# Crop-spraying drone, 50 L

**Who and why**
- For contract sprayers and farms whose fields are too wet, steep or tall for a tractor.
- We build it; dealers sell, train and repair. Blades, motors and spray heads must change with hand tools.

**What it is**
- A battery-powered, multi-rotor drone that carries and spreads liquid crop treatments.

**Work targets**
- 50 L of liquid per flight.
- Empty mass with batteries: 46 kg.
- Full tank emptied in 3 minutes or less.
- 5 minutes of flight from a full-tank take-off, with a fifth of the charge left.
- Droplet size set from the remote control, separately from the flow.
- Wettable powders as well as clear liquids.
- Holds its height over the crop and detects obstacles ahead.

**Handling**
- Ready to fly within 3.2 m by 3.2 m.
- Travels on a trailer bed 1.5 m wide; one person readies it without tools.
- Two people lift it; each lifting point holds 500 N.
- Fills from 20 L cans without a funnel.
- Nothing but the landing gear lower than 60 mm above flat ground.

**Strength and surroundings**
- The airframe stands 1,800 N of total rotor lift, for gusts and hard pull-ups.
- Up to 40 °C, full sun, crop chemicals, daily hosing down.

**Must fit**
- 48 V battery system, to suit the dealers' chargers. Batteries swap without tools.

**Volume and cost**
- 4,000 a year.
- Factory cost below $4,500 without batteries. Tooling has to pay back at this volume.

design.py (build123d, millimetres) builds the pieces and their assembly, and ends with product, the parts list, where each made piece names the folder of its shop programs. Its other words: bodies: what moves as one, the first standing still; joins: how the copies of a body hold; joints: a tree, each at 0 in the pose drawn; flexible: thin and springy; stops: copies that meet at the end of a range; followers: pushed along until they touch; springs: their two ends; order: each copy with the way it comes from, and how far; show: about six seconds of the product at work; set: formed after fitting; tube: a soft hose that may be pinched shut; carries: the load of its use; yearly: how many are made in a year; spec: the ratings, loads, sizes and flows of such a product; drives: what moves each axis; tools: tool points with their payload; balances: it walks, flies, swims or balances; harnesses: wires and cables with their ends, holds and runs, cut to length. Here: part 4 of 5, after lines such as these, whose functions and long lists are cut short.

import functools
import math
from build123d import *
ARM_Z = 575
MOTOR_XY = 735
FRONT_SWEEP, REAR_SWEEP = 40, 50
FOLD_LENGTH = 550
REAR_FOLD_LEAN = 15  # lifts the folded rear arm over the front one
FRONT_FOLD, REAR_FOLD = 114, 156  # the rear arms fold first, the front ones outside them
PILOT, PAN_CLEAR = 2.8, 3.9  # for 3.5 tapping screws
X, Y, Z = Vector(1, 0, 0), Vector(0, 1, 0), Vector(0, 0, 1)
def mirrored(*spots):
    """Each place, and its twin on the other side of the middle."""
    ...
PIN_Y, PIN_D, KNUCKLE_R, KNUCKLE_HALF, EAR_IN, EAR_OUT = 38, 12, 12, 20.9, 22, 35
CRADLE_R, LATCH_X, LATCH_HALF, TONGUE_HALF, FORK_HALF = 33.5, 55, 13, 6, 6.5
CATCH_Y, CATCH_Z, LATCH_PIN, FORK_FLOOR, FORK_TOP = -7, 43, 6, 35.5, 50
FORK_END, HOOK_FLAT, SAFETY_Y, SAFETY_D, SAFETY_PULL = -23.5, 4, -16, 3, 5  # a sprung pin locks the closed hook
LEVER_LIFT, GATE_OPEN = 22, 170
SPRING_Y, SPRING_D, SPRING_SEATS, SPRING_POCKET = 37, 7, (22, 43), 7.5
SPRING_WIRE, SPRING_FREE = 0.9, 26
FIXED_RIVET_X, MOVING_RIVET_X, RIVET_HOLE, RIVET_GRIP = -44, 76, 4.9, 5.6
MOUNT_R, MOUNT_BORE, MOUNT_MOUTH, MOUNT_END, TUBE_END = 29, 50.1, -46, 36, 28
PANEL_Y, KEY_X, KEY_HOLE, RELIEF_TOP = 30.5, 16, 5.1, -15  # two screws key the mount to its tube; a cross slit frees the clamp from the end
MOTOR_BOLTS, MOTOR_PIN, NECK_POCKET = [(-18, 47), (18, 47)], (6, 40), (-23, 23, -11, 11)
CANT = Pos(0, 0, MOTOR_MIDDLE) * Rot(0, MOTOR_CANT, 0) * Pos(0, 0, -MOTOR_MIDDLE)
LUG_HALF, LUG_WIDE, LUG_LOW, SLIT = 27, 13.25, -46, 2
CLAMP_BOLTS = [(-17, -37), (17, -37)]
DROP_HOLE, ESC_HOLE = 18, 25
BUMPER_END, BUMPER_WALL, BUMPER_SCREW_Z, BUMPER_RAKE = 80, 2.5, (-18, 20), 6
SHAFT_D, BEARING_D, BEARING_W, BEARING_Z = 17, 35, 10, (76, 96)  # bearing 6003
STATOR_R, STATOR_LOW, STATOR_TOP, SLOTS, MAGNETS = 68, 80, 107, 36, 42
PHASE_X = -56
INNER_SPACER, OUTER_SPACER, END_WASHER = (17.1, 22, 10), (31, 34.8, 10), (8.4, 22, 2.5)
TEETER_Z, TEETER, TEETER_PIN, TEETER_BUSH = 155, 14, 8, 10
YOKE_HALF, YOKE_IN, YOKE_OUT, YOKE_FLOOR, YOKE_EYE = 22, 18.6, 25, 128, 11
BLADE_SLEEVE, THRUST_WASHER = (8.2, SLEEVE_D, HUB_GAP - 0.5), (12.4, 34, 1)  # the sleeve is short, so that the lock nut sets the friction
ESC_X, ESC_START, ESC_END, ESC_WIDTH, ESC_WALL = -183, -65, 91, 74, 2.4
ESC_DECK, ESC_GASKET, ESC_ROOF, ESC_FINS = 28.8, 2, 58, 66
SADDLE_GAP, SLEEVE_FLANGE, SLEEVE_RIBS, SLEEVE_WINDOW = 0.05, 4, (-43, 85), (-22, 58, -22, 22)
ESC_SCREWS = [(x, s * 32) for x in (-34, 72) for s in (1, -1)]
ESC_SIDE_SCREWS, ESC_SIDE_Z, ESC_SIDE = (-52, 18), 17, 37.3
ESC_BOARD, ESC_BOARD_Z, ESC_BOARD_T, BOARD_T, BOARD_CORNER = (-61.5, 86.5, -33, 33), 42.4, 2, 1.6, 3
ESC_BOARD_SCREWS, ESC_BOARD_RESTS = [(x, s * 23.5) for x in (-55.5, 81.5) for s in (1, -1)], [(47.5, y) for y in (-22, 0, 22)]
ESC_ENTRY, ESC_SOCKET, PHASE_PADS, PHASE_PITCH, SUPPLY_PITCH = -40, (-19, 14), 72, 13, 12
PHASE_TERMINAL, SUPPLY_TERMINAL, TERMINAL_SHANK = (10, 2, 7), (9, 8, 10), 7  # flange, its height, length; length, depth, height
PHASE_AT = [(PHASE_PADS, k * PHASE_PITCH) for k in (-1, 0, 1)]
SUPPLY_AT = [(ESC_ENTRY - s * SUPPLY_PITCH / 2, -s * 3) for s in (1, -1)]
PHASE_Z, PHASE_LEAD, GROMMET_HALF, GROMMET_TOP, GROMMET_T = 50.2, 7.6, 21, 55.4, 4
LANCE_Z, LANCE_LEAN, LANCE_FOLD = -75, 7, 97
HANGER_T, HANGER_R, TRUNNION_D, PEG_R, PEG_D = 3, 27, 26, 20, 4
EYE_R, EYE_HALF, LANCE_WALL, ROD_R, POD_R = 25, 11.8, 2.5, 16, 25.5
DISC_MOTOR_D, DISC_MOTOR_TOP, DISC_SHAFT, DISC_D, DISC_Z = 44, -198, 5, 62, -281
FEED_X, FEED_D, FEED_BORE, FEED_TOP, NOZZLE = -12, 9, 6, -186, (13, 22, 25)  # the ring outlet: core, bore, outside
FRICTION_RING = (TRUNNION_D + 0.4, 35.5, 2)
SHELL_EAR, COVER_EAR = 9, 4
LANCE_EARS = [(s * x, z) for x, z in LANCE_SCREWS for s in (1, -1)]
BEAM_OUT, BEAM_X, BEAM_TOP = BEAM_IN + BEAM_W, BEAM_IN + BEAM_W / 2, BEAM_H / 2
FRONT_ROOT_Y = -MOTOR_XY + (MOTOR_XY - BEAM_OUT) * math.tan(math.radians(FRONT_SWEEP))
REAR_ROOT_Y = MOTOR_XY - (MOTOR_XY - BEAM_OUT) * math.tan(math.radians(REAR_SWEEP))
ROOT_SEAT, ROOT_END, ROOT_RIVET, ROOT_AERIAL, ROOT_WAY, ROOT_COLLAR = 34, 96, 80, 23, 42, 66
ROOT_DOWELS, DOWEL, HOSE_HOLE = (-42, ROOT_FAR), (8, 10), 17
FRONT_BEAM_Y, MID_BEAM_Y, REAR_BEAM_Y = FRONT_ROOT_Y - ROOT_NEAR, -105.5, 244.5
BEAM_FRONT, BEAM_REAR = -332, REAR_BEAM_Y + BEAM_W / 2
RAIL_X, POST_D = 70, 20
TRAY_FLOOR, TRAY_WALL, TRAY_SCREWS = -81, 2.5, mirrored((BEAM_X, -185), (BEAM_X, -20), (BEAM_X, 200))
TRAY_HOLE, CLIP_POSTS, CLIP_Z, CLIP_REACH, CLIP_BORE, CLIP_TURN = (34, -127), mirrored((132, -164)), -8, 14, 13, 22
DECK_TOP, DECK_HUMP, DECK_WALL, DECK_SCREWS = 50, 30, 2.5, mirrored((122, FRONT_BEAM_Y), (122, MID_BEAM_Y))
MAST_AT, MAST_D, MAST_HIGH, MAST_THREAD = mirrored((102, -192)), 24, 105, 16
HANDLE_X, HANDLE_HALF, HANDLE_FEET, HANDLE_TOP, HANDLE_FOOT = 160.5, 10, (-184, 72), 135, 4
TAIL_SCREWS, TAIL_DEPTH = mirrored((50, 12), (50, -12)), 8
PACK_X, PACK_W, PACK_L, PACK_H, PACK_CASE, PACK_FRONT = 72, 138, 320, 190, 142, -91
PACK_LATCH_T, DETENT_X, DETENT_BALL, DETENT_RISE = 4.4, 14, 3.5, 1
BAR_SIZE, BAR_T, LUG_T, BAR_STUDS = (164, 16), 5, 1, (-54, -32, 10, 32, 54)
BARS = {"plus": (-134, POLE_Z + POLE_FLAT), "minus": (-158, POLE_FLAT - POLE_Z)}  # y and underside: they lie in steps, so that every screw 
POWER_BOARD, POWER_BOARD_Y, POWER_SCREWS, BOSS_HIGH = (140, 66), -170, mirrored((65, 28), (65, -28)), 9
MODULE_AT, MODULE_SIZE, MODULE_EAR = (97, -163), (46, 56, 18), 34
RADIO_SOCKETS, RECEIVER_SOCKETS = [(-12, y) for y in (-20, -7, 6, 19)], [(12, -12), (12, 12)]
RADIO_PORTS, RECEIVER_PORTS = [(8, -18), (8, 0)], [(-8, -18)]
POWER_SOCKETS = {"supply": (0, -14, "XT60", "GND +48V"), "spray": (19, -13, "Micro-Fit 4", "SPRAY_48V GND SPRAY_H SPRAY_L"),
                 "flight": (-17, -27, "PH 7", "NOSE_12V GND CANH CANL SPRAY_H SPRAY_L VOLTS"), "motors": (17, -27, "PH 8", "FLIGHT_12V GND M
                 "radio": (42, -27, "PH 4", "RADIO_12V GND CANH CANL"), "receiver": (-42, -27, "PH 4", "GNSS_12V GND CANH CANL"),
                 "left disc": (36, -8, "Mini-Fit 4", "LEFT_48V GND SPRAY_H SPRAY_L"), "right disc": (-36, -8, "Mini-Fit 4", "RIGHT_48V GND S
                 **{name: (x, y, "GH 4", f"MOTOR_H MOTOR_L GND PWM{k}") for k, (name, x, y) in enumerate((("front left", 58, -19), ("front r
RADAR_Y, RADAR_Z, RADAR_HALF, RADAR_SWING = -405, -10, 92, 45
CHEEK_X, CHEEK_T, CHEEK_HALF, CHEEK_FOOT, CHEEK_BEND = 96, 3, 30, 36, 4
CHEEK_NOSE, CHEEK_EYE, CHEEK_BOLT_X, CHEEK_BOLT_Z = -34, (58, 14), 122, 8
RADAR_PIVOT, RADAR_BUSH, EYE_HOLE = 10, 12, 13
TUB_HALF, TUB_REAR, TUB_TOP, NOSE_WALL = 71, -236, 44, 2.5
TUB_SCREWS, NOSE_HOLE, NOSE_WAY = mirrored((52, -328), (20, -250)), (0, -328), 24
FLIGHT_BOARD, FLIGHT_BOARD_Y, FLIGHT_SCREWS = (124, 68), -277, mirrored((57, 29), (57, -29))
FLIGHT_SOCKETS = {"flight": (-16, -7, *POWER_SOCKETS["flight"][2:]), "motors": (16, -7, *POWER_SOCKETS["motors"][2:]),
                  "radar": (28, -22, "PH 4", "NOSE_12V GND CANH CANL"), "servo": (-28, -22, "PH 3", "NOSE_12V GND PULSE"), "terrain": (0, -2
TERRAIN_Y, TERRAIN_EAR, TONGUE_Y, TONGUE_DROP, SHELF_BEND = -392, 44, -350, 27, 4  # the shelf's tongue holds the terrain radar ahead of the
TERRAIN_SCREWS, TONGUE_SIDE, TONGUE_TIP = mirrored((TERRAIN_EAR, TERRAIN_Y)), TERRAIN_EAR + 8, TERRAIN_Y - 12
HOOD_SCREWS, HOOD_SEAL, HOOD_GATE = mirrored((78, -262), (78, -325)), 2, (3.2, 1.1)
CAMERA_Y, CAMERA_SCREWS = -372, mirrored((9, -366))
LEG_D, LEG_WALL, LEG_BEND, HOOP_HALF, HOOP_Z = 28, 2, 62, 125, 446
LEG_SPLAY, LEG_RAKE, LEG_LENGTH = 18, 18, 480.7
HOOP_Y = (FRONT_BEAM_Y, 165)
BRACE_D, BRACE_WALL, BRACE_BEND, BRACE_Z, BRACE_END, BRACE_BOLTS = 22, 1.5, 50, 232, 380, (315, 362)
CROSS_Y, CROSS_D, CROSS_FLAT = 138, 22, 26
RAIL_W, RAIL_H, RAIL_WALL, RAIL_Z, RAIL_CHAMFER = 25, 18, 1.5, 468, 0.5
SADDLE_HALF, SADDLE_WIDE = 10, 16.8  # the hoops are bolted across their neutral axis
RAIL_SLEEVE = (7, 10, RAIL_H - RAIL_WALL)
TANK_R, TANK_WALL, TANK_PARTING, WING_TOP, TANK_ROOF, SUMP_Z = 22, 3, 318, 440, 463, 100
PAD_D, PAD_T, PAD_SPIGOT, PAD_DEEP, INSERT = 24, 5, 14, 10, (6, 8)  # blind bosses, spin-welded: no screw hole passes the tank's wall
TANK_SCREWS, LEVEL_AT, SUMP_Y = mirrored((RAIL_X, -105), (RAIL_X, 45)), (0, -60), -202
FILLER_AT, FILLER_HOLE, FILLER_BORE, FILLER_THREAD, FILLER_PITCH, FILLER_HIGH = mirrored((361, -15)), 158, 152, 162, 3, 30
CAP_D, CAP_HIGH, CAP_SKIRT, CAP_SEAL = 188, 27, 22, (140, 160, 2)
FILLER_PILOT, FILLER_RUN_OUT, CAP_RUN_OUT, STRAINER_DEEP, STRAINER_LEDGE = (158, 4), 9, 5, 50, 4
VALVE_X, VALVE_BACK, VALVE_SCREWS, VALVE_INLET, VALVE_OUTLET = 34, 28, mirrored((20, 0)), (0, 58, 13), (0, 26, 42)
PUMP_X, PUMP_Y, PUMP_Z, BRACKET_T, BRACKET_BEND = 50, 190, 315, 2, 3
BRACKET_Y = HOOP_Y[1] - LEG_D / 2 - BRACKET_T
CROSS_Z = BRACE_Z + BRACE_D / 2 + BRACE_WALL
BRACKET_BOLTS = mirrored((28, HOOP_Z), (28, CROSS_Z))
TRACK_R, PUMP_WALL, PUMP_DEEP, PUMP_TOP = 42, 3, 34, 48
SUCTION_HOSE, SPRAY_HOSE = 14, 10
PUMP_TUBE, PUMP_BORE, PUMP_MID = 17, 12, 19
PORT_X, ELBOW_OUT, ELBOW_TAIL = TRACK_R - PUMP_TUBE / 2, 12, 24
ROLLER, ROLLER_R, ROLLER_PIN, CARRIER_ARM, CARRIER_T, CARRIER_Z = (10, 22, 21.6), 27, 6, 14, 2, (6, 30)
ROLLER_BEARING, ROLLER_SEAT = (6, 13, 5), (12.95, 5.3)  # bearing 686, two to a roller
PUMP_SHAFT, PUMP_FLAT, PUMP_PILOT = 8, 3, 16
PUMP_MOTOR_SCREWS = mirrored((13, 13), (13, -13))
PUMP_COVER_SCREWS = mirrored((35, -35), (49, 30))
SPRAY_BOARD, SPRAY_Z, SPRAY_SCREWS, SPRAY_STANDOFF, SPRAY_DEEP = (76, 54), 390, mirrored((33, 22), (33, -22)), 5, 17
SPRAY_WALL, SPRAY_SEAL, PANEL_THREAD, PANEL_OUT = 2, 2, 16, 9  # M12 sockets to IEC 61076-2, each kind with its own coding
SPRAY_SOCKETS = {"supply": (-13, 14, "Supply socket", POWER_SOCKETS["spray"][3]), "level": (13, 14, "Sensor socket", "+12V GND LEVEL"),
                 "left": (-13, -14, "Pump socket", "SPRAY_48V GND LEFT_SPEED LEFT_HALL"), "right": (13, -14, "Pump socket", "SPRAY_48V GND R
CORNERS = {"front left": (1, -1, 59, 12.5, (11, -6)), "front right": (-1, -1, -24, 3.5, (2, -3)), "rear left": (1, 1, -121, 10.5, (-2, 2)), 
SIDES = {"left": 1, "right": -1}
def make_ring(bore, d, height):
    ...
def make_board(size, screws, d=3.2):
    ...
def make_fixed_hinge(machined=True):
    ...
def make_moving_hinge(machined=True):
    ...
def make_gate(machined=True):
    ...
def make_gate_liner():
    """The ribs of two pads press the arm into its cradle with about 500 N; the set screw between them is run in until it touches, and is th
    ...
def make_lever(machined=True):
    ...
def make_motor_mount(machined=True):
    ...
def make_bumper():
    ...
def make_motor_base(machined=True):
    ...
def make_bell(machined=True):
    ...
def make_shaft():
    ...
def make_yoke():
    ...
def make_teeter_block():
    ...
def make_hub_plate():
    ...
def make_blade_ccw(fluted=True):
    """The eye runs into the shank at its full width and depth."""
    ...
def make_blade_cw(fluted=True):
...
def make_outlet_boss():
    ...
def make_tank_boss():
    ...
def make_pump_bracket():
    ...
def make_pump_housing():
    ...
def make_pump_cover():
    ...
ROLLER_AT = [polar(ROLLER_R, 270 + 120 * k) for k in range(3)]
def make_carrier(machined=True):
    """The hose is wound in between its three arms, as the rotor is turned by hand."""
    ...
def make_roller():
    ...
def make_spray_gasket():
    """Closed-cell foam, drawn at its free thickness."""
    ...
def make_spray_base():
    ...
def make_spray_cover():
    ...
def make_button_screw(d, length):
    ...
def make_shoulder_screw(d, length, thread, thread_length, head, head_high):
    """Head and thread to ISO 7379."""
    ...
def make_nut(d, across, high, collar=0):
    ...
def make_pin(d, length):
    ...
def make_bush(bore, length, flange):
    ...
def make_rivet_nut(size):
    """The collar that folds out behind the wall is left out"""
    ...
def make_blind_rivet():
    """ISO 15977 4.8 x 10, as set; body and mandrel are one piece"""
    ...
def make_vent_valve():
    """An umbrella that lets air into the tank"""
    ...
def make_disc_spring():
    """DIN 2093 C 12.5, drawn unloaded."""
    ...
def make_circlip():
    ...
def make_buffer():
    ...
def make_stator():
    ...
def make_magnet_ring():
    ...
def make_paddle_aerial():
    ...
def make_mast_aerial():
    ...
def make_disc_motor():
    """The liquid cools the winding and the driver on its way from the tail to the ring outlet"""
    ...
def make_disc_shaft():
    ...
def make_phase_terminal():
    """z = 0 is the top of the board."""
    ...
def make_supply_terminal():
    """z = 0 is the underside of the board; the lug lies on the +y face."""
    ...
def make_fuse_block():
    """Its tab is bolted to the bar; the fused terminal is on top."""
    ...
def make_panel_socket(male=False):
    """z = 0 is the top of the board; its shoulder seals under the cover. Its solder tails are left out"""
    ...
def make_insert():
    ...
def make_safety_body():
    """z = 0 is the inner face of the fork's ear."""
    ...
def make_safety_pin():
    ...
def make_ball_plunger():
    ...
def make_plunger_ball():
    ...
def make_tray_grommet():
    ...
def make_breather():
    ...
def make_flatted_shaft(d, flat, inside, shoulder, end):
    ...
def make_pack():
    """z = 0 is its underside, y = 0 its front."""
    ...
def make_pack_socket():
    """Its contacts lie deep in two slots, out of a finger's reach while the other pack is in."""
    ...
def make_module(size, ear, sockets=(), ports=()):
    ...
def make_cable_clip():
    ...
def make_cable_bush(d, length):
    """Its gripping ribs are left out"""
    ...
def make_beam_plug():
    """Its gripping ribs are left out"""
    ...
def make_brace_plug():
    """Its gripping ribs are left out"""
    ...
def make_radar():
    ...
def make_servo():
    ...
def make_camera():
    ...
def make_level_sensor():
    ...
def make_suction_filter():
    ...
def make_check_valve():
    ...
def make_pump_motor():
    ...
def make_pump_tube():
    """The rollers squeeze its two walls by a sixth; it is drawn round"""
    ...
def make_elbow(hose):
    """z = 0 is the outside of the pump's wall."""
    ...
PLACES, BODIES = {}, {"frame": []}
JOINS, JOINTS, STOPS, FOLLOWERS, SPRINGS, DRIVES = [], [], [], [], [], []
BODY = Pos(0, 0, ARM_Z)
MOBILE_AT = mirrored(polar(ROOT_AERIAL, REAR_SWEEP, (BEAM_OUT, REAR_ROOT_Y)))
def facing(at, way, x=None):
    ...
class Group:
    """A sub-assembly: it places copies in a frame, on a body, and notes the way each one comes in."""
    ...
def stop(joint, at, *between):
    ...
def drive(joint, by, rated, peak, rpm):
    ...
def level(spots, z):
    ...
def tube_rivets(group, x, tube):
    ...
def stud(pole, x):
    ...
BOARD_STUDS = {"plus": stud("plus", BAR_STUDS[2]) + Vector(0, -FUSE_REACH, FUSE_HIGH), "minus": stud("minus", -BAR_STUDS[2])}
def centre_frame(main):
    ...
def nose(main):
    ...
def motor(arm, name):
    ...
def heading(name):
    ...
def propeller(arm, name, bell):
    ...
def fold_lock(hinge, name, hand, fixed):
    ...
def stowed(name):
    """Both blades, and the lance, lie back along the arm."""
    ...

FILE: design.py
def folding_arm(main, name):
    side, end = CORNERS[name][:2]
    hand, lean, fold = -side * end, REAR_FOLD_LEAN * (end > 0), f"{name} fold"
    kind = "Front" if end < 0 else name.capitalize()
    fixed = main.at(Pos(side * MOTOR_XY, end * MOTOR_XY, ARM_Z) * Rot(0, 0, heading(name)))
    stub, pin_frame = fixed.at(Pos(-FOLD_LENGTH, 0, 0)), Pos(-FOLD_LENGTH, 0, 0) * Rot(lean if hand > 0 else 180 - lean, 0, 0)
    hinge = fixed.at(pin_frame)
    tube = stub.put(f"{kind} stub", way=X, glue=f"{kind} root-{2 if name == 'front right' else 1}")
    tube_rivets(stub, ROOT_RIVET - stub_reach(FRONT_SWEEP if end < 0 else REAR_SWEEP), tube)
    cradle = hinge.put("Fixed hinge", way=X, glue=tube)
    tube_rivets(hinge, FIXED_RIVET_X, tube)
    arm = fixed.aside(f"{name} arm", body=fold)
    tube = arm.put(f"{kind} arm tube")
    knuckle = arm.at(pin_frame)
    socket = knuckle.put("Moving hinge", way=-X, glue=tube)
    tube_rivets(knuckle, MOVING_RIVET_X, tube)
    for s in (1, -1):
        knuckle.put("Bush 12x12", facing((0, PIN_Y, s * KNUCKLE_HALF), s * Z), s * Z, 20, press=socket)
    mount = arm.put("Motor mount", way=X, clamp=tube)
    for s in (1, -1):
        arm.screws("Button screw M5x8", [(KEY_X, s * PANEL_Y, 0)], s * Y)
    arm.put("Cable bush 18", Pos(0, 0, LUG_LOW), -Z, 30, press=mount)
    bell, stator = motor(arm.at(CANT), name)
    arm.put("Bumper", way=X)
    arm.screws("Button screw M4x10", [(MOUNT_END + 3, 0, z) for z in BUMPER_SCREW_Z], X, 45)
    hinge.fit(arm, X, 120)
    hinge.screws("Hinge pin", [(0, PIN_Y, hand * EAR_OUT)], hand * Z, 90)
    hinge.screws("Lock nut M10", [(0, PIN_Y, -hand * EAR_OUT)], -hand * Z, 20)
    liner = fold_lock(hinge, name, hand, cradle)
    first = stowed(name) | {f"{name} safety": SAFETY_PULL, f"{name} lever": LEVER_LIFT, f"{name} gate": GATE_OPEN}
    hinge.hinge(fold, (0, PIN_Y, 0), Z, range=[0, FRONT_FOLD if end < 0 else REAR_FOLD], after=first, holds_by=[liner, socket])
    stop(fold, 0, socket, cradle)
    return {"arm": arm.within(main), "hinge": hinge, "bell": bell, "stator": stator, "mount": mount, "hand": hand}


def arm_fittings(name, parts):
    """The aerial under a front motor, or the spray lance under a rear one."""
    arm, hand, rear = parts["arm"], parts["hand"], CORNERS[name][1] > 0
    if rear:
        body = f"{name} lance"
        lance = parts["lance"] = arm.aside(body, Pos(0, 0, LANCE_Z) * Rot(0, -LANCE_LEAN, 0), body)
        shell = lance.put("Lance shell")
        lance.put("Lance cover", way=-Y)
        lance.screws("Tapping screw 3.5x13", [(x, -COVER_EAR, z) for x, z in LANCE_EARS[:2]], -Y)
        rings = [lance.put("Friction ring", facing((0, s * EYE_HALF, 0), s * Y), s * Y) for s in (1, -1)]
        hangers = [arm.within(lance).put("Hanger", facing((0, y, LANCE_Z), -Y, X), math.copysign(1, y) * Y) for y in (LUG_WIDE + HANGER_T, -LUG_WIDE)]
        arm.fit(lance, -Z)
        arm.hinge(body, (0, 0, LANCE_Z), Y, range=[0, LANCE_FOLD], holds_by=[rings[0], hangers[0]])
        for at in (0, LANCE_FOLD):
            stop(body, at, shell, hangers[0])
    else:
        parts["aerial"] = arm.put("Paddle aerial", Rot(0, 0, 180 * (hand > 0)), -Z)
    arm.screws("Button screw M6x40", [(x, -hand * (LUG_WIDE + (HANGER_T if rear else 6)), z) for x, z in CLAMP_BOLTS], -hand * Y)
    arm.screws("Lock nut M6", [(x, hand * (LUG_WIDE + HANGER_T * rear), z) for x, z in CLAMP_BOLTS], hand * Y)
    seat = arm.at(Pos(ESC_X, 0, 0))
    seat.put("Controller saddle")
    seat.put("Controller sleeve", way=-Z)
    for s in (1, -1):
        seat.screws("Tapping screw 3.5x9.5", [(x, s * ESC_SIDE, ESC_SIDE_Z) for x in ESC_SIDE_SCREWS], s * Y)


def disc_motor(main, name, parts):
    """11 L a minute, thrown off the rim at 52 m/s, take 0.29 N m and 490 W."""
    lance, wheel = parts["lance"].within(main), f"{name} disc"
    parts["motor"], shaft = lance.unit("Disc motor", "Disc motor shaft", wheel, way=-Y)
    lance.hinge(wheel, (0, 0, DISC_Z), Z)
    drive(wheel, [parts["motor"], shaft], 0.3, 0.45, 16000)


def close_pod(main, name, parts):
    lance = parts["lance"].within(main)
    lance.put("Pod cover", way=-Y)
    lance.screws("Tapping screw 3.5x13", [(x, -COVER_EAR, z) for x, z in LANCE_EARS[2:]], -Y)
    wheel = lance.at(body=f"{name} disc")
    wheel.put("Spray disc", Pos(0, 0, DISC_Z), -Z)
    wheel.screws("Lock nut M5", [(0, 0, DISC_Z)], -Z)


def supply_lug(k):
    """Where the lug of the plus (0) or minus (1) lead lies, and the way its face looks."""
    way = Y * (1 - 2 * k)
    return Vector(*SUPPLY_AT[k], ESC_BOARD_Z + 4 - SUPPLY_TERMINAL[2]) + way * SUPPLY_TERMINAL[1] / 2, way


PHASE_LUGS = level(PHASE_AT, ESC_BOARD_Z + ESC_BOARD_T + PHASE_TERMINAL[1])


def speed_controller(name, parts):
    seat, top = parts["arm"].at(Pos(ESC_X, 0, 0)), ESC_BOARD_Z + ESC_BOARD_T
    gasket = seat.put("Controller gasket", Pos(0, 0, ESC_DECK))
    unit = seat.aside(f"{name} speed controller")
    board = parts["board"] = unit.put("Speed controller board", Pos(0, 0, ESC_BOARD_Z))
    parts["phases"] = [unit.put("Phase terminal", Pos(*at, top), solder=board) for at in PHASE_AT]
    parts["poles"] = [unit.put("Supply terminal", Pos(*at, ESC_BOARD_Z) * Rot(0, 0, 180 * k), -Z, solder=board) for k, at in enumerate(SUPPLY_AT)]
    seat.fit(unit, Z, 45)
    seat.screws("Tapping screw 3.5x9.5", level(ESC_BOARD_SCREWS, top), Z)
    for at, way in map(supply_lug, (0, 1)):
        seat.screws("Terminal screw", [at + LUG_T * way], way, 12)
    parts["grommet"] = seat.put("Phase grommet", facing((ESC_END, 0, 0), -X, -Y), travel=10, glue=gasket)
    seat.screws("Terminal screw", [Vector(at) + LUG_T * Z for at in PHASE_LUGS], Z, 12)
    lid = seat.aside(f"{name} controller lid")
    casting = lid.put("Controller heat sink")
    lid.put("Gap filler", way=-Z, glue=casting)
    seat.fit(lid, Z, 45)
    JOINS.append([parts["grommet"], casting, "press"])
    seat.screws("Screw M4x45", level(ESC_SCREWS, -SLEEVE_FLANGE), -Z)


def pump(unit, name, side):
    head, body = unit.at(facing((side * PUMP_X, PUMP_Y, PUMP_Z), side * X, -side * Z)), f"{name} pump"
    by = [head.place("Pump motor"), head.place("Pump shaft", body=body)]
    head.steps.append({"put": by, "from": [0, 1, 0], "travel": 80})
    head.put("Pump housing")
    head.screws("Button screw M4x10", level(PUMP_MOTOR_SCREWS, PUMP_WALL), Z, 40)
    rotor = head.aside(f"{name} pump rotor", body=body)
    lower = rotor.put("Roller carrier", Pos(0, 0, CARRIER_Z[0]))
    pins = [rotor.put("Pin 6x26", Pos(*at, CARRIER_Z[0]), press=lower) for at in ROLLER_AT]
    for k, at in enumerate(ROLLER_AT, 1):
        roller = rotor.aside(f"{name} roller {k}", Pos(*at, CARRIER_Z[0] + CARRIER_T + 0.2))
        sleeve = roller.put("Roller")
        for z, way in ((ROLLER_SEAT[1], -Z), (ROLLER[2] - ROLLER_SEAT[1], Z)):
            roller.put("Roller bearing", facing((0, 0, z), way), way, 10, press=sleeve)
        rotor.fit(roller, Z)
    upper = rotor.put("Roller carrier", Pos(0, 0, CARRIER_Z[1]))
    JOINS.extend([pin, upper, "press"] for pin in pins)
    head.fit(rotor, Z)
    element = head.aside(f"{name} pump element", Pos(0, 0, PUMP_MID))
    tube = element.put("Pump tube")
    joiners = [element.put(piece, facing((s * PORT_X, PUMP_TOP, 0), Y, s * X), Y, 20, press=tube) for piece, s in (("Inlet elbow", side), ("Outlet elbow", -side))]
    head.fit(element, Z)
    head.put("Pump cover", Pos(0, 0, PUMP_DEEP))
    head.screws("Tapping screw 3.5x13", level(PUMP_COVER_SCREWS, PUMP_DEEP + PUMP_WALL), Z)
    head.hinge(body, (0, 0, 0), Z)
    drive(body, by, 1, 2, 550)
    return {"motor": by[0], "inlet": joiners[0], "outlet": joiners[1]}


SPRAY_BOX, PANEL_SOCKETS = facing((0, BRACKET_Y + BRACKET_T, SPRAY_Z), Y, -X), {}


def spray_module(main):
    module = main.aside("spray module")
    module.step([module.place("Rail", Pos(s * RAIL_X, 0, RAIL_Z)) for s in (1, -1)])
    module.step([module.place("Rail sleeve", Pos(s * RAIL_X, y, RAIL_Z + RAIL_WALL)) for s in (1, -1) for y, _ in RAIL_SCREWS])
    posts = mirrored((RAIL_X, FRONT_BEAM_Y), (RAIL_X, REAR_BEAM_Y))
    module.step([module.place("Post", Pos(*p, RAIL_Z + RAIL_H)) for p in posts])
    module.screws("Button screw M6x30", level(posts[2:], RAIL_Z), -Z)
    for end, y in zip((-1, 1), HOOP_Y):
        module.step([module.place("Hoop saddle" if end < 0 else "Rear hoop saddle", Pos(s * RAIL_X, y, HOOP_Z)) for s in (1, -1)], -Z)
        if end < 0:
            module.screws("Button screw M6x35", mirrored((RAIL_X, y, HOOP_Z + HOOP_SADDLE_SEAT[1])), -Z, 65)
        else:
            module.screws("Button screw M6x25", mirrored((RAIL_X, y, RAIL_Z + RAIL_H)), Z)
        hoop = module.put("Leg hoop", Pos(0, y, HOOP_Z) * Rot(0, 0, 90 - 90 * end), -Z)
        module.screws("Button screw M5x40", mirrored((RAIL_X, y + end * SADDLE_WIDE, HOOP_Z)), end * Y)
        module.screws("Lock nut M5", mirrored((RAIL_X, y - end * SADDLE_WIDE, HOOP_Z)), -end * Y)
        for side in (1, -1):
            module.put("Foot", facing(on_leg(side, end, LEG_LENGTH), -leg_way(side, end)), leg_way(side, end), 50, press=hoop)
    vessel = module.aside("tank")
    tank = vessel.put("Tank")
    for at in FILLER_AT:
        vessel.put("Filler neck", Pos(*at, WING_TOP), weld=tank)
    for fitting, at, way in (("Suction filter", (0, SUMP_Y, SUMP_Z), -Z), ("Level sensor", (*LEVEL_AT, TANK_ROOF), Z)):
        vessel.put("Outlet boss", facing(at, -way), way, weld=tank)
        vessel.put(fitting, Pos(at) * Pos(6 * way), way)
    for at in TANK_PADS:
        boss = vessel.at(at).put("Tank boss", weld=tank)
        vessel.at(at).put("Insert M5x8", Pos(0, 0, PAD_T), press=boss)
    for side in SIDES.values():
        seat = vessel.at(valve_seat(side) * Pos(0, 0, PAD_T))
        seat.put("Check valve")
        seat.screws("Button screw M5x10", level(VALVE_SCREWS, 4), Z)
    module.fit(vessel, -Z, 420)
    module.screws("Button screw M5x25", level(TANK_SCREWS, RAIL_Z + RAIL_H), Z)
    for side in (1, -1):
        brace = module.put("Brace", Pos(0, sum(HOOP_Y) * (side < 0), 0) * Rot(0, 0, 90 - 90 * side), -Z, 100)
        for end in (1, -1):
            inward, spots = toward_brace(side, end), [on_leg(side, end, down) for down in BRACE_BOLTS]
            tip = on_leg(side, end, BRACE_END) + inward * (LEG_D + BRACE_D) / 2
            module.put("Brace plug", facing(tip, leg_way(side, end)), leg_way(side, end), 15, press=brace)
            module.screws("Screw M5x60", [p - inward * LEG_D / 2 for p in spots], -inward)
            module.screws("Lock nut M5", [p + inward * (LEG_D / 2 + BRACE_D) for p in spots], inward)
    module.put("Cross tube", Pos(0, CROSS_Y, CROSS_Z))
    module.by_way_of(12 * Z, 750 * X)
    module.screws("Button screw M5x35", mirrored((BRACE_X, CROSS_Y, CROSS_Z + BRACE_WALL)), Z)
    module.screws("Lock nut M5", mirrored((BRACE_X, CROSS_Y, BRACE_Z - BRACE_D / 2)), -Z)
    unit = module.aside("pump unit")
    unit.put("Pump bracket")
    pumps = {name: pump(unit, name, side) for name, side in SIDES.items()}
    box = unit.at(SPRAY_BOX)
    box.put("Spray box base")
    box.put("Spray box gasket", Pos(0, 0, SPRAY_WALL))
    card = box.aside("spray controller with sockets")
    board = card.put("Spray controller", Pos(0, 0, SPRAY_STANDOFF))
    for key, (x, y, piece, _) in SPRAY_SOCKETS.items():
        PANEL_SOCKETS[key] = card.put(piece, Pos(x, y, SPRAY_STANDOFF + BOARD_T), solder=board)
    box.fit(card, Z)
    box.put("Spray box cover")
    box.screws("Tapping screw 3.5x16", level(SPRAY_SCREWS, -BRACKET_T), -Z)
    box.screws("Socket nut", [(x, y, SPRAY_DEEP) for x, y, *_ in SPRAY_SOCKETS.values()], Z)
    module.fit(unit)
    module.by_way_of(-30 * Z, 200 * Y)
    module.screws("Button screw M5x40", [(x, BRACKET_Y + BRACKET_T + LEG_D, z) for x, z in BRACKET_BOLTS[:2]], Y)
    module.screws("Lock nut M5", [(x, BRACKET_Y, z) for x, z in BRACKET_BOLTS[:2]], -Y)
    module.by_way_of(-12 * Y, 100 * Z)
    module.screws("Button screw M5x30", [(x, BRACKET_Y + BRACKET_T, z) for x, z in BRACKET_BOLTS[2:]], Y)
    module.screws("Lock nut M5", [(x, BRACKET_Y - CROSS_D, z) for x, z in BRACKET_BOLTS[2:]], -Y)
    module.by_way_of(-8 * Y, -20 * Z, 250 * Y)
    main.fit(module, -Z)
    main.screws("Screw M6x90", level(posts, ARM_Z + BEAM_TOP), Z)
    return pumps


def hood(main):
    frame = main.at(BODY)
    frame.put("Hood gasket", Pos(0, 0, TUB_TOP))
    frame.put("Hood", Pos(0, 0, TUB_TOP + HOOD_SEAL))
    frame.screws("Tapping screw 3.5x13", level(HOOD_SCREWS, TUB_TOP - NOSE_WALL), -Z)


def covers(main):
    frame = main.at(BODY)
    frame.put("Deck gasket", Pos(0, 0, BEAM_TOP))
    deck = frame.aside("deck")
    deck.put("Deck cover")
    deck.step([deck.place("Positioning aerial", Pos(*at, DECK_TOP)) for at in MAST_AT])
    deck.screws("Aerial nut", level(MAST_AT, DECK_TOP - DECK_WALL), -Z)
    frame.fit(deck)
    frame.screws("Button screw M4x10", level(DECK_SCREWS, BEAM_TOP + 3), Z)
    for side in SIDES.values():
        frame.put("Handle", Pos(side * HANDLE_X, 0, 0))
        frame.screws("Button screw M6x20", [(side * HANDLE_X, y, BEAM_TOP + HANDLE_FOOT) for y in HANDLE_FEET], Z)
    frame.put("Tail cover", Pos(0, BEAM_REAR, 0), Y, 20)
    frame.screws("Button screw M4x16", [(x, BEAM_REAR + 3, z) for x, z in TAIL_SCREWS], Y)
    for k, (name, at) in enumerate(zip(SIDES, FILLER_AT), 1):
        main.put("Strainer", Pos(*at, WING_TOP), travel=STRAINER_DEEP + FILLER_HIGH + 2)
        top = main.at(Pos(*at, WING_TOP + FILLER_HIGH))
        cap = top.aside(f"{name} cap", Pos(0, 0, 0.8 * CAP_SEAL[2]), f"{name} cap")
        lid = cap.put("Tank cap")
        seal = cap.put("Cap seal", Pos(0, 0, -CAP_SEAL[2]), -Z, press=lid)
        cap.put("Vent valve", way=-Z, snap=lid)
        cap.put("Breather cap", Pos(0, 0, 3), press=lid)
        top.fit(cap, Z, 30)
        top.hinge(cap.body, (0, 0, 0), Z, type="screw", pitch=FILLER_PITCH, range=[0, 360 * 7], comes_out=True, holds_by=[seal, f"Filler neck-{k}"])
    for name, side in SIDES.items():
        body = f"{name} pack"
        pack = frame.at(body=body).put("Battery pack", Pos(side * PACK_X, PACK_FRONT, TRAY_FLOOR), travel=220)
        JOINTS.append({"name": body, "type": "slide", "on": "frame", "moves": body, "at": frame.point(side * PACK_X, PACK_FRONT + PACK_L / 2, 0), "axis": [0, 0, 1],
                       "range": [0, 220], "comes_out": True, "after": {"pack latch": 180}, "holds_by": "hand"})
        stop(body, 0, pack, "Belly tray-1")
    seat = frame.at(Pos(0, REAR_BEAM_Y, BEAM_TOP))
    _, ball = seat.unit("Ball plunger", "Plunger ball", "latch detent", Pos(DETENT_X, 0, 0), travel=16)
    latch = seat.at(body="pack latch").put("Pack latch")
    seat.put("Disc spring", Pos(0, 0, PACK_LATCH_T))
    seat.screws("Latch pivot", [(0, 0, 5)], Z)
    seat.hinge("pack latch", (0, 0, 0), Z, holds_by=[ball, latch])
    seat.hinge("latch detent", (DETENT_X, 0, 0), Z, type="slide", range=[-DETENT_RISE - 0.1, 0])
    FOLLOWERS.append({"joint": "latch detent", "between": [ball, latch], "toward": 1})


AIRCRAFT = Group("aircraft")
centre_frame(AIRCRAFT)
nose(AIRCRAFT)
ARMS = {name: folding_arm(AIRCRAFT, name) for name in CORNERS}
for name, parts in ARMS.items():
    arm_fittings(name, parts)
AIRCRAFT.step([AIRCRAFT.place("Mobile aerial", BODY * Pos(*at, BEAM_TOP)) for at in MOBILE_AT])
for flank in SIDES:
    disc_motor(AIRCRAFT, f"rear {flank}", ARMS[f"rear {flank}"])
AIRFRAME_READY = "Disc motor-2"  # the harnesses and the spray hoses go in here, with the pods and the deck open
AIRCRAFT.at(BODY).screws("Terminal screw", [at + LUG_T * Z for at in (*(stud(pole, s * x) for pole in BARS for x in BAR_STUDS[3:] for s in (1, -1)), *BOARD_STUDS.values())], Z, 12)
for flank in SIDES:
    close_pod(AIRCRAFT, f"rear {flank}", ARMS[f"rear {flank}"])
hood(AIRCRAFT)
PUMPS = spray_module(AIRCRAFT)
for name, parts in ARMS.items():
    speed_controller(name, parts)
covers(AIRCRAFT)
for name, parts in ARMS.items():
    propeller(parts["arm"].at(CANT), name, parts["bell"])


# ================================================================ wiring and hoses
# 48 V, 260 A in hover with a full tank: two packs, each with its own switch and fuse, feed the bus bars through touch-proof sockets.
#   A pack's switch closes only on a dead bus, or on one within 1 V of its own cells.
#   Arm harnesses: AWG8 to each speed controller (65 A), which drives its motor (108 A a phase) from the phase currents and voltages.
#   Distribution board (28 A, behind a 35 A fuse on the plus bar): 5 A for the spray controller and both pumps, 15 A for each disc motor.
# 12 V, 2.3 A, from the distribution board: both radars with the servo, the radio with the camera, and the positioning receiver, on three fuses.
#   The flight controller has a 12 V converter of its own, and falls back on the common one.
# Three CAN buses at 500 kbit/s: MOTOR (with a pulse line to each speed controller as the fall-back), SPRAY, and one for the sensors and the radio.
# The spray controller makes 12 V for the level sensor. The packs' switches cut all drives.
# Sealant, put on wet as they are closed, fills the gaps round the leads of the speed controllers and the nose tub; it is left out
# Each hose goes on over its tail, under a cap nut or, on the disc motor, an ear clamp; it is drawn up to the tip
CONTROLLER_TAILS = [75, 87, 120]
CUT_LENGTHS = {"front left arm": [100, 91, 110, 642, *CONTROLLER_TAILS, 72, 353], "front right arm": [100, 91, 110, 642, *CONTROLLER_TAILS, 255, 353], "left mobile aerial": [335], "right mobile aerial": [515],
               "left positioning aerial": [280], "right positioning aerial": [140], "board supply": [100, 59], "flight lead": [155], "motors lead": [155], "radio": [100], "receiver": [100], "camera": [305],
               "radar": [285], "servo": [220], "terrain radar": [125], "spray controller": [345, 370], "level sensor": [345, 170], **{f"{name} phase {phase}": [57] for name in CORNERS for phase in "UVW"}}
for flank in SIDES:
    CUT_LENGTHS |= {f"rear {flank} arm": [76, 67, 110, 912, *CONTROLLER_TAILS, 125, 556], f"{flank} pump": [92], f"{flank} sump hose": [220], f"{flank} suction hose": [305], f"{flank} spray hose": [1505]}
HARNESSES, FRAME = [], AIRCRAFT.at(BODY)
OVER_HOOP = [(44, 170, 474), (24, 235, 445)]
COLOURS = {"GND": "black", "CANH": "yellow", "CANL": "green", "MOTOR_H": "yellow", "MOTOR_L": "green", "SPRAY_H": "yellow", "SPRAY_L": "green"}


def harness(name, after, ends, runs, **more):
    """A run is its cover, then its first end, the points that it passes and its last end."""
    runs = [{"via": [first, length, *rest]} | ({"cover": cover} if cover else {}) for (cover, first, *rest), length in zip(runs, CUT_LENGTHS[name])]
    HARNESSES.append({"name": name, "after": after, "ends": ends, "runs": runs, **more})


def end_on(copy, by, group, at, out, **more):
    return {"on": copy, "by": by, "at": group.point(*at), "out": group.way(out.normalized()), **more}


def socket(sockets, name):
    return f"J{list(sockets).index(name) + 1}"


def plug(board, sockets, name):
    return {"board": f"{board}-1", "ref": socket(sockets, name), "keyed": "by its length and its label"}


def colour(net, pin):
    return COLOURS.get(net, ("red", "white", "white", "blue", "brown", "orange", "violet", "grey")[pin - 1])


def cores(nets, a, b, size, amps=0.0, signal=None):
    """Pin to pin; the first two carry the supply, if there is one."""
    return [[net, f"{a}.{pin}", f"{b}.{pin}", f"{signal if signal and pin > 2 else size} {colour(net, pin)} PTFE", amps if pin < 3 and amps else 0.05] for pin, net in enumerate(nets.split(), 1)]


def lead(name, after, board, sockets, key, far, points, size, amps):
    harness(name, after, {"a": plug(board, sockets, key), "b": far}, [("sleeve", "a", *points, "b")], wires=cores(sockets[key][3], "a", "b", size, amps))

def sealed_lead(name, key, far, points, mm2, amps, tied=None):
    """A jacketed cable from a socket of the spray box. tied: the side of the rail that it is tied to, and the points beyond the tie."""
    x, y, _, nets = SPRAY_SOCKETS[key]
    near = end_on(PANEL_SOCKETS[key], f"M12 {len(nets.split())}", AIRCRAFT.at(SPRAY_BOX), (x, y, SPRAY_DEEP + PANEL_OUT), Z, row=[1, 0, 0], keyed="by its coding; the pumps' cables reach only their own side")
    runs, holds = [(None, "a", *points, "b")], {}
    if tied:
        runs = [(None, "a", *points, "tie"), (None, "tie", *tied[1], "b")]
        holds = {"tie": {"tie": f"Rail-{1 + (tied[0] < 0)}", "at": [tied[0] * (RAIL_X - RAIL_W / 2 - 2.8), 110, RAIL_Z + RAIL_H / 2], "along": [0, 1, 0]}}
    wires = [[net, str(pin), str(pin), colour(net, pin), amps if pin < 3 else 0.05] for pin, net in enumerate(nets.split(), 1)]
    harness(name, "Screw M6x90-4", {"a": near, "b": far}, runs, holds=holds, cables=[{"kind": f"{len(wires)}x{mm2} PUR cable", "d": 5, "from": "a", "to": "b", "cores": wires}])


def line(name, after, kind, d, a, points, b):
    harness(name, after, {"a": a, "b": b}, [(None, "a", *points, "b")], cables=[{"kind": kind, "d": d, "colour": "black", "from": "a", "to": "b"}])


def through(group, *points, side=1):
    return [group.point(side * x, y, z) for x, y, z in points]


def module_socket(copy, side, spot, by="SMA"):
    return end_on(copy, by, FRAME, (side * MODULE_AT[0] + spot[0], MODULE_AT[1] + spot[1], TRAY_FLOOR + BOSS_HIGH + MODULE_SIZE[2] + 4), Z, row=[0, 1, 0], keyed="by its label")


def arm_wiring(name, parts):
    side, end = CORNERS[name][:2]
    arm, hinge, rear, flank = parts["arm"], parts["hinge"], end > 0, name.split()[1]
    x, number, seat = BAR_STUDS[4 if rear else 3], 3 - side - rear, arm.at(Pos(ESC_X, 0, 0))
    clip = AIRCRAFT.at(PLACES["Cable clip"][number - 1])
    ends = {pole: end_on(f"Bus bar-{k}", "ring M5", FRAME, stud(pole, side * x), side * X + lean * Y, row=[0, 0, 1]) for pole, k, lean in (("plus", 1, -0.7), ("minus", 2, 0.6 if rear else -0.7))}
    for k, pole in enumerate(BARS):
        at, face = supply_lug(k)
        ends[f"{pole} lug"] = end_on(parts["poles"][k], "ring M5", seat, at, -Z, row=seat.way(face))
    ends |= {"bus": plug("Distribution board", POWER_SOCKETS, name), "command": {"board": parts["board"], "ref": "J6"}}
    holds = {"clip": {"by": f"Cable clip-{number}", "at": clip.point(0, CLIP_REACH, CLIP_BORE / 2 + 1.2), "along": clip.way(side * end * X)},
             "fork": {"at": seat.point(ESC_ENTRY - 63, 0, -6), "along": arm.way(X), "body": arm.body}}
    beam = [(BEAM_X, -120, 0), (BEAM_X, 25, 0), (BEAM_OUT + 2, REAR_ROOT_Y - 10, 0)] if rear else [(BEAM_X - 2, -205, 0), (BEAM_OUT, FRONT_ROOT_Y + 4, 0)]
    runs = [(None, "plus", "clip"), (None, "minus", "clip"), ("twisted", "bus", "clip"),
            ("braid", "clip", *through(FRAME, *beam, side=side), *through(hinge, (-100, 0, -8 * parts["hand"]), (0, 0, -8 * parts["hand"]), (150, 0, -8 * parts["hand"])), "fork"),
            (None, "fork", "plus lug"), (None, "fork", "minus lug"), ("twisted", "fork", *through(seat, (ESC_ENTRY, 8, 2), (ESC_ENTRY + 5, 7, 26), (ESC_ENTRY + 3, 13, 35)), "command")]
    wires = [["+48V", "plus.1", "plus lug.1", "AWG8 red silicone", 65], ["GND", "minus.1", "minus lug.1", "AWG8 black silicone", 65]]
    wires += [[net + ">PWM" * net.startswith("PWM"), *rest] for net, *rest in cores(POWER_SOCKETS[name][3], "bus", "command", "AWG26")]
    way, cables = through(arm, (-150, 0, -15), (-25, 0, -15), (-5, 0, -30), (-5, 0, LUG_LOW)), []
    if rear:
        ends |= {"near": plug("Distribution board", POWER_SOCKETS, f"{flank} disc") | {"amps": 13},  # high-current contacts
                 "far": end_on(parts["motor"], "lead", parts["lance"], (0, 0, DISC_MOTOR_TOP + 4), Z)}
        wires += cores(POWER_SOCKETS[f"{flank} disc"][3], "near", "far", "AWG16", 11.7, "AWG24")
        way += through(parts["lance"], (-6, 0, -28), (6, 0, -150))
    else:
        ends |= {"near": module_socket("Radio-1", 1, RADIO_SOCKETS[side < 0]), "far": end_on(parts["aerial"], "lead", arm, (0, -4 * parts["hand"], -72), Z)}
        cables.append({"kind": "coax RG178", "d": 1.8, "from": "near", "to": "far"})
    cover = "twisted" if rear else None
    harness(f"{name} arm", AIRFRAME_READY, ends, runs + [(cover, "near", "clip"), (cover, "fork", *way, "far")], holds=holds, wires=wires, cables=cables)
    for phase, terminal, at in zip("UVW", parts["phases"], PHASE_LUGS):
        ends = {"a": end_on(terminal, "ring M5", seat, at, X, row=[0, 0, 1]), "b": end_on(parts["stator"], "lead", arm.at(CANT), (PHASE_X, at[1], STATOR_LOW - 4), -Z - X / 2)}
        harness(f"{name} phase {phase}", parts["grommet"], ends, [(None, "a", seat.point(ESC_END, at[1], PHASE_Z), "b")], wires=[[phase, "a.1", "b.1", "16 mm2 black silicone", 108]])


def side_wiring(flank, side):
    k, parts, pump, (root_x, root_y) = 1 + (side < 0), ARMS[f"rear {flank}"], PUMPS[flank], MOBILE_AT[0]
    line(f"{flank} mobile aerial", AIRFRAME_READY, "coax RG178", 1.8, end_on(f"Mobile aerial-{k}", "lead", FRAME, (side * root_x, root_y, BEAM_TOP - 11), -Z),
         through(FRAME, (BEAM_OUT, REAR_ROOT_Y, 12), (BEAM_X, 20, 13), (BEAM_X, -115, 13), (135, -138, 13), side=side), module_socket("Radio-1", 1, RADIO_SOCKETS[4 - k]))
    line(f"{flank} positioning aerial", "Screw M6x90-4", "coax RG178", 1.8, end_on(f"Positioning aerial-{k}", "lead", FRAME, (*MAST_AT[k - 1], DECK_TOP - 11), -Z),
         through(FRAME, (60, -198, 14), side=side) + through(FRAME, (-92, -182, 8)) * (side > 0), module_socket("Positioning receiver-1", -1, RECEIVER_SOCKETS[2 - k]))
    sealed_lead(f"{flank} pump", flank, end_on(pump["motor"], "lead", AIRCRAFT, (side * 13, PUMP_Y + 24, PUMP_Z), Y), [], 0.5, 1.7)
    valve, elbow_y = AIRCRAFT.at(valve_seat(side) * Pos(0, 0, PAD_T)), PUMP_Y + PUMP_TOP + ELBOW_OUT
    elbow = lambda which, way: end_on(pump[which], "fitting", AIRCRAFT, (side * (PUMP_X + PUMP_MID), elbow_y, PUMP_Z + way * (PORT_X + ELBOW_TAIL)), way * Z)
    line(f"{flank} sump hose", "Screw M6x90-4", "black PU hose 14x10", SUCTION_HOSE, end_on("Suction filter-1", "fitting", AIRCRAFT, (side * 11, SUMP_Y + 36, SUMP_Z - 17), Y), [], end_on(f"Check valve-{k}", "fitting", valve, VALVE_INLET, Y))
    line(f"{flank} suction hose", "Screw M6x90-4", "black PU hose 14x10", SUCTION_HOSE, end_on(f"Check valve-{k}", "fitting", valve, VALVE_OUTLET, Z), through(AIRCRAFT, (50, 140, 112), (64, 226, 170), side=side), elbow("inlet", -1))
    way = (through(AIRCRAFT, (100, 240, 440), (165, 190, 472), (root_x, 115, 485), side=side) + through(FRAME, (root_x, root_y, -30), side=side) + through(parts["arm"], (-FOLD_LENGTH - 200, 0, 10), (-FOLD_LENGTH, 0, 8), (-150, 0, 10), (-40, 0, 12), (3, 0, -35))
           + through(parts["lance"], (2, 0, -28), (-5, 0, -130)))
    line(f"{flank} spray hose", AIRFRAME_READY, "black PU hose 10x8", SPRAY_HOSE, elbow("outlet", 1) | {"after": "Screw M6x90-4"}, way, end_on(parts["motor"], "fitting", parts["lance"], (FEED_X, 0, FEED_TOP), Z))


def centre_wiring():
    ends = {pole: end_on(copy, "ring M5", FRAME, BOARD_STUDS[pole], -Y, row=[0, 0, 1]) for pole, copy in (("plus", "Fuse block-1"), ("minus", "Bus bar-2"))}
    harness("board supply", AIRFRAME_READY, ends | {"a": plug("Distribution board", POWER_SOCKETS, "supply")}, [(None, "plus", "a"), (None, "minus", "a")],
            wires=[["+48V", "plus.1", "a.2", "AWG12 red silicone", 28], ["GND", "minus.1", "a.1", "AWG12 black silicone", 28]])
    power, flight = ("Distribution board", POWER_SOCKETS), ("Flight controller", FLIGHT_SOCKETS)
    for key, side in (("flight", -1), ("motors", 1)):
        lead(f"{key} lead", AIRFRAME_READY, *power, key, plug(*flight, key), through(FRAME, (4, FRONT_BEAM_Y + 12, -4), (4, TUB_REAR - 4, -4), side=side), "AWG24", 1.5 if side < 0 else 0.2)
    lead("radio", AIRFRAME_READY, *power, "radio", module_socket("Radio-1", 1, RADIO_PORTS[0], "JST GH 4"), through(FRAME, (70, -198, -32)), "AWG26", 0.7)
    lead("receiver", AIRFRAME_READY, *power, "receiver", module_socket("Positioning receiver-1", -1, RECEIVER_PORTS[0], "JST GH 4"), through(FRAME, (-70, -198, -32)), "AWG26", 0.2)
    camera = {"a": module_socket("Radio-1", 1, RADIO_PORTS[1], "JST GH 4"), "b": end_on("Camera-1", "lead", FRAME, (0, CAMERA_Y + 14, TUB_TOP + 10), Y)}
    harness("camera", AIRFRAME_READY, camera, [(None, "a", *through(FRAME, (60, -165, -30), (5, FRONT_BEAM_Y + 14, 4), (5, TUB_REAR - 4, 4)), "b")],
            cables=[{"kind": "4x0.08 screened cable", "d": 3, "from": "a", "to": "b", "cores": [[net, str(pin), str(pin), colour, 0.2] for pin, (net, colour) in enumerate((("+12V", "red"), ("GND", "black"), ("D+", "green"), ("D-", "white")), 1)]}])
    for key, side, far in (("radar", 1, end_on("Radar-1", "lead", FRAME, (CHEEK_X + 8, RADAR_Y, RADAR_Z), X)), ("servo", -1, end_on("Servo case-1", "lead", FRAME, (-CHEEK_X - 24, RADAR_Y + 40, RADAR_Z - 12), Y))):
        eye = (CHEEK_X + 1.5, RADAR_Y + CHEEK_EYE[0], RADAR_Z + side * CHEEK_EYE[1])
        lead(key, AIRFRAME_READY, *flight, key, far, through(FRAME, (16, -315, 0), (6, NOSE_HOLE[1], -38), (30, -338, -50), (76, -342, -42), eye, side=side), "AWG26", 0.7)
    lead("terrain radar", AIRFRAME_READY, *flight, "terrain", end_on("Terrain radar-1", "lead", FRAME, (0, TERRAIN_Y + 29, -BEAM_TOP - TONGUE_DROP - 13), Y), through(FRAME, (0, -314, 0), (*NOSE_HOLE, -38)), "AWG26", 0.2)
    sealed_lead("spray controller", "supply", plug(*power, "spray") | {"fitted_in_place": True}, through(AIRCRAFT, *OVER_HOOP), 0.5, 3.4,
                (1, through(AIRCRAFT, (40, -95, 472)) + through(FRAME, (*TRAY_HOLE, TRAY_FLOOR), (26, -152, -26))))
    sealed_lead("level sensor", "level", end_on("Level sensor-1", "lead", AIRCRAFT, (0, LEVEL_AT[1] + 19, TANK_ROOF + 11), Y), through(AIRCRAFT, *OVER_HOOP, side=-1), 0.25, 0.1, (-1, []))


for name, parts in ARMS.items():
    arm_wiring(name, parts)
for flank, side in SIDES.items():
    side_wiring(flank, side)
centre_wiring()


def copies(name, piece):
    return [place * piece for place in PLACES[name]]


if __name__ == "__main__":
    assembly = Compound(children=[
        *copies("Left side beam", make_side_beam(1)),  # Left side beam
        *copies("Right side beam", make_side_beam(-1)),  # Right side beam
        *copies("Front beam", make_cross_beam("front")),  # Front beam
        *copies("Middle beam", make_cross_beam("middle")),  # Middle beam
        *copies("Rear beam", make_cross_beam("rear")),  # Rear beam
        *copies("Front root", make_root(FRONT_SWEEP)),  # Front root
        *copies("Rear left root", make_root(REAR_SWEEP, 1)),  # Rear left root
        *copies("Rear right root", make_root(REAR_SWEEP, -1)),  # Rear right root
        *copies("Post", make_post()),  # Post
        *copies("Bus bar", make_bus_bar()),  # Bus bar
        *copies("Belly tray", make_tray()),  # Belly tray
        *copies("Deck cover", make_deck()),  # Deck cover
        *copies("Deck gasket", make_deck_gasket()),  # Deck gasket
        *copies("Handle", make_handle()),  # Handle
        *copies("Tail cover", make_tail_cover()),  # Tail cover
        *copies("Pack latch", make_pack_latch()),  # Pack latch
        *copies("Distribution board", make_board(POWER_BOARD, POWER_SCREWS, PAN_CLEAR)),  # Distribution board
        *copies("Flight controller", make_board(FLIGHT_BOARD, FLIGHT_SCREWS, PAN_CLEAR)),  # Flight controller
        *copies("Spray controller", make_board(SPRAY_BOARD, SPRAY_SCREWS, PAN_CLEAR)),  # Spray controller
        *copies("Speed controller board", make_esc_board()),  # Speed controller board
        *copies("Cheek", make_cheek()),  # Cheek
        *copies("Pivot cover", make_pivot_cover()),  # Pivot cover
        *copies("Servo cover", make_servo_cover()),  # Servo cover
        *copies("Nose shelf", make_shelf()),  # Nose shelf
        *copies("Nose tub", make_nose_tub()),  # Nose tub
        *copies("Damper", make_damper()),  # Damper
        *copies("Hood", make_hood()),  # Hood
        *copies("Hood gasket", make_hood_gasket()),  # Hood gasket
        *copies("Front stub", make_tube(*stub_sizes(FRONT_SWEEP, 0))),  # Front stub
        *copies("Rear left stub", make_tube(*stub_sizes(REAR_SWEEP, -REAR_FOLD_LEAN))),  # Rear left stub
        *copies("Rear right stub", make_tube(*stub_sizes(REAR_SWEEP, REAR_FOLD_LEAN))),  # Rear right stub
        *copies("Front arm tube", make_tube(*arm_tube_sizes(0))),  # Front arm tube
        *copies("Rear left arm tube", make_tube(*arm_tube_sizes(-REAR_FOLD_LEAN))),  # Rear left arm tube
        *copies("Rear right arm tube", make_tube(*arm_tube_sizes(REAR_FOLD_LEAN))),  # Rear right arm tube
        *copies("Fixed hinge", make_fixed_hinge()),  # Fixed hinge
        *copies("Moving hinge", make_moving_hinge()),  # Moving hinge
        *copies("Gate", make_gate()),  # Gate
        *copies("Gate liner", make_gate_liner()),  # Gate liner
        *copies("Lock lever", make_lever()),  # Lock lever
        *copies("Lever spring", make_ring(SPRING_D - 2 * SPRING_WIRE, SPRING_D, SPRING_SEATS[1] - SPRING_SEATS[0])),  # Lever spring
        *copies("Motor mount", make_motor_mount()),  # Motor mount
        *copies("Bumper", make_bumper()),  # Bumper
        *copies("Motor base", make_motor_base()),  # Motor base
        *copies("Bell", make_bell()),  # Bell
        *copies("Motor shaft", make_shaft()),  # Motor shaft
        *copies("Inner spacer", make_ring(*INNER_SPACER)),  # Inner spacer
        *copies("Outer spacer", make_ring(*OUTER_SPACER)),  # Outer spacer
        *copies("End washer", make_ring(*END_WASHER)),  # End washer
        *copies("Yoke", make_yoke()),  # Yoke
        *copies("Teeter buffer", make_buffer()),  # Teeter buffer
        *copies("Teeter block", make_teeter_block()),  # Teeter block
        *copies("Hub plate", make_hub_plate()),  # Hub plate
        *copies("Blade sleeve", make_ring(*BLADE_SLEEVE)),  # Blade sleeve
        *copies("Anticlockwise blade", make_blade_ccw()),  # Anticlockwise blade
        *copies("Clockwise blade", make_blade_cw()),  # Clockwise blade
        *copies("Controller heat sink", make_esc_sink()),  # Controller heat sink
        *copies("Controller saddle", make_esc_saddle()),  # Controller saddle
        *copies("Controller sleeve", make_esc_sleeve()),  # Controller sleeve
        *copies("Controller gasket", make_esc_gasket()),  # Controller gasket
        *copies("Phase grommet", make_phase_grommet()),  # Phase grommet
        *copies("Hanger", make_hanger()),  # Hanger
        *copies("Friction ring", make_ring(*FRICTION_RING)),  # Friction ring
        *copies("Lance shell", make_lance_shell()),  # Lance shell
        *copies("Lance cover", make_lance_cover()),  # Lance cover
        *copies("Pod cover", make_lance_cover(True)),  # Pod cover
        *copies("Spray disc", make_spray_disc()),  # Spray disc
        *copies("Leg hoop", make_hoop()),  # Leg hoop
        *copies("Brace", make_brace()),  # Brace
        *copies("Cross tube", make_cross_tube()),  # Cross tube
        *copies("Rail", make_rail()),  # Rail
        *copies("Rail sleeve", make_ring(*RAIL_SLEEVE)),  # Rail sleeve
        *copies("Hoop saddle", make_hoop_saddle("front")),  # Hoop saddle
        *copies("Rear hoop saddle", make_hoop_saddle("rear")),  # Rear hoop saddle
        *copies("Foot", make_foot()),  # Foot
        *copies("Tank", make_tank()),  # Tank
        *copies("Filler neck", make_filler()),  # Filler neck
        *copies("Strainer", make_strainer()),  # Strainer
        *copies("Tank cap", make_cap()),  # Tank cap
        *copies("Cap seal", make_ring(*CAP_SEAL)),  # Cap seal
        *copies("Outlet boss", make_outlet_boss()),  # Outlet boss
        *copies("Tank boss", make_tank_boss()),  # Tank boss
        *copies("Pump bracket", make_pump_bracket()),  # Pump bracket
        *copies("Pump housing", make_pump_housing()),  # Pump housing
        *copies("Pump cover", make_pump_cover()),  # Pump cover
        *copies("Roller carrier", make_carrier()),  # Roller carrier
        *copies("Roller", make_roller()),  # Roller
        *copies("Spray box base", make_spray_base()),  # Spray box base
        *copies("Spray box cover", make_spray_cover()),  # Spray box cover
        *copies("Spray box gasket", make_spray_gasket()),  # Spray box gasket
        *copies("Stator", make_stator()),  # Stator
        *copies("Magnet ring", make_magnet_ring()),  # Magnet ring
        *copies("Bearing outer ring", make_ring(23.1, BEARING_D, BEARING_W)),  # Bearing outer ring
        *copies("Bearing inner ring", make_ring(SHAFT_D, 22.8, BEARING_W)),  # Bearing inner ring
        *copies("Circlip", make_circlip()),  # Circlip
        *copies("Teeter pin", make_shoulder_screw(TEETER_PIN, 2 * YOKE_OUT, 6, 11, 13, 5.5)),  # Teeter pin
        *copies("Motor pin", make_shoulder_screw(*MOTOR_PIN, 5, 9.5, 10, 4.5)),  # Motor pin
        *copies("Disc spring", make_disc_spring()),  # Disc spring
        *copies("Bush 10x4", make_bush(RADAR_PIVOT, 4, 18)),  # Bush 10x4
        *copies("Bush 8x10", make_bush(TEETER_PIN, 10, 15)),  # Bush 8x10
        *copies("Thrust washer", make_ring(*THRUST_WASHER)),  # Thrust washer
        *copies("Terminal screw", make_button_screw(5, 8)),  # Terminal screw
        *copies("Pin 6x26", make_pin(LATCH_PIN, 2 * LATCH_HALF)),  # Pin 6x26
        *copies("Cable clip", make_cable_clip()),  # Cable clip
        *copies("Beam plug", make_beam_plug()),  # Beam plug
        *copies("Brace plug", make_brace_plug()),  # Brace plug
        *copies("Battery pack", make_pack()),  # Battery pack
        *copies("Pack socket", make_pack_socket()),  # Pack socket
        *copies("Fuse block", make_fuse_block()),  # Fuse block
        *copies("Radio", make_module(MODULE_SIZE, MODULE_EAR, RADIO_SOCKETS, RADIO_PORTS)),  # Radio
        *copies("Positioning receiver", make_module(MODULE_SIZE, MODULE_EAR, RECEIVER_SOCKETS, RECEIVER_PORTS)),  # Positioning receiver
        *copies("Positioning aerial", make_mast_aerial()),  # Positioning aerial
        *copies("Mobile aerial", make_mast_aerial()),  # Mobile aerial
        *copies("Aerial nut", make_nut(MAST_THREAD, 20, 4)),  # Aerial nut
        *copies("Paddle aerial", make_paddle_aerial()),  # Paddle aerial
        *copies("Radar", make_radar()),  # Radar
        *copies("Terrain radar", make_module((58, 72, 20), TERRAIN_SCREWS[0][0])),  # Terrain radar
        *copies("Servo case", make_servo()),  # Servo case
        *copies("Servo output", make_flatted_shaft(RADAR_PIVOT, 4, 12, -5, -20)),  # Servo output
        *copies("Camera", make_camera()),  # Camera
        *copies("Level sensor", make_level_sensor()),  # Level sensor
        *copies("Supply socket", make_panel_socket(male=True)),  # Supply socket
        *copies("Pump socket", make_panel_socket()),  # Pump socket
        *copies("Sensor socket", make_panel_socket()),  # Sensor socket
        *copies("Socket nut", make_nut(PANEL_THREAD, 19, 3)),  # Socket nut
        *copies("Suction filter", make_suction_filter()),  # Suction filter
        *copies("Check valve", make_check_valve()),  # Check valve
        *copies("Pump motor", make_pump_motor()),  # Pump motor
        *copies("Pump shaft", make_flatted_shaft(PUMP_SHAFT, PUMP_FLAT, -20, CARRIER_Z[0], PUMP_DEEP + 4)),  # Pump shaft
        *copies("Pump tube", make_pump_tube()),  # Pump tube
        *copies("Roller bearing", make_ring(*ROLLER_BEARING)),  # Roller bearing
        *copies("Disc motor", make_disc_motor()),  # Disc motor
        *copies("Hinge pin", make_shoulder_screw(PIN_D, 2 * EAR_OUT, 10, 16, 18, 8)),  # Hinge pin
        *copies("Safety catch", make_safety_body()),  # Safety catch
        *copies("Safety pin", make_safety_pin()),  # Safety pin
        *copies("Latch pivot", make_shoulder_screw(6, 5, 5, 9.5, 10, 4.5)),  # Latch pivot
        *copies("Ball plunger", make_ball_plunger()),  # Ball plunger
        *copies("Plunger ball", make_plunger_ball()),  # Plunger ball
        *copies("Bush 12x12", make_bush(PIN_D, 12, 20)),  # Bush 12x12
        *copies("Pin 8x10", make_pin(*DOWEL)),  # Pin 8x10
        *copies("Blind rivet", make_blind_rivet()),  # Blind rivet
        *copies("Rivet nut M4", make_rivet_nut(4)),  # Rivet nut M4
        *copies("Rivet nut M5", make_rivet_nut(5)),  # Rivet nut M5
        *copies("Rivet nut M6", make_rivet_nut(6)),  # Rivet nut M6
        *copies("Insert M5x8", make_insert()),  # Insert M5x8
        *copies("Cable bush 13", make_cable_bush(EYE_HOLE, 4)),  # Cable bush 13
        *copies("Cable bush 17", make_cable_bush(HOSE_HOLE, 17)),  # Cable bush 17
        *copies("Cable bush 18", make_cable_bush(DROP_HOLE, 25)),  # Cable bush 18
        *copies("Cable bush 24", make_cable_bush(NOSE_WAY, 6)),  # Cable bush 24
        *copies("Long cable bush 24", make_cable_bush(NOSE_WAY, 25)),  # Long cable bush 24
        *copies("Tray grommet", make_tray_grommet()),  # Tray grommet
        *copies("Gap filler", make_gap_filler()),  # Gap filler
        *copies("Phase terminal", make_phase_terminal()),  # Phase terminal
        *copies("Supply terminal", make_supply_terminal()),  # Supply terminal
        *copies("Vent valve", make_vent_valve()),  # Vent valve
        *copies("Breather cap", make_breather()),  # Breather cap
        *copies("Inlet elbow", make_elbow(SUCTION_HOSE)),  # Inlet elbow
        *copies("Outlet elbow", make_elbow(SPRAY_HOSE)),  # Outlet elbow
        *copies("Disc motor shaft", make_disc_shaft()),  # Disc motor shaft
        *copies("Button screw M3x8", make_button_screw(3, 8)),  # Button screw M3x8
        *copies("Button screw M4x10", make_button_screw(4, 10)),  # Button screw M4x10
        *copies("Button screw M4x16", make_button_screw(4, 16)),  # Button screw M4x16
        *copies("Button screw M4x35", make_button_screw(4, 35)),  # Button screw M4x35
        *copies("Button screw M5x8", make_button_screw(5, 8)),  # Button screw M5x8
        *copies("Button screw M5x10", make_button_screw(5, 10)),  # Button screw M5x10
        *copies("Button screw M5x16", make_button_screw(5, 16)),  # Button screw M5x16
        *copies("Button screw M5x22", make_button_screw(5, 22)),  # Button screw M5x22
        *copies("Button screw M5x25", make_button_screw(5, 25)),  # Button screw M5x25
        *copies("Button screw M5x30", make_button_screw(5, 30)),  # Button screw M5x30
        *copies("Button screw M5x35", make_button_screw(5, 35)),  # Button screw M5x35
        *copies("Button screw M5x40", make_button_screw(5, 40)),  # Button screw M5x40
        *copies("Button screw M6x16", make_button_screw(6, 16)),  # Button screw M6x16
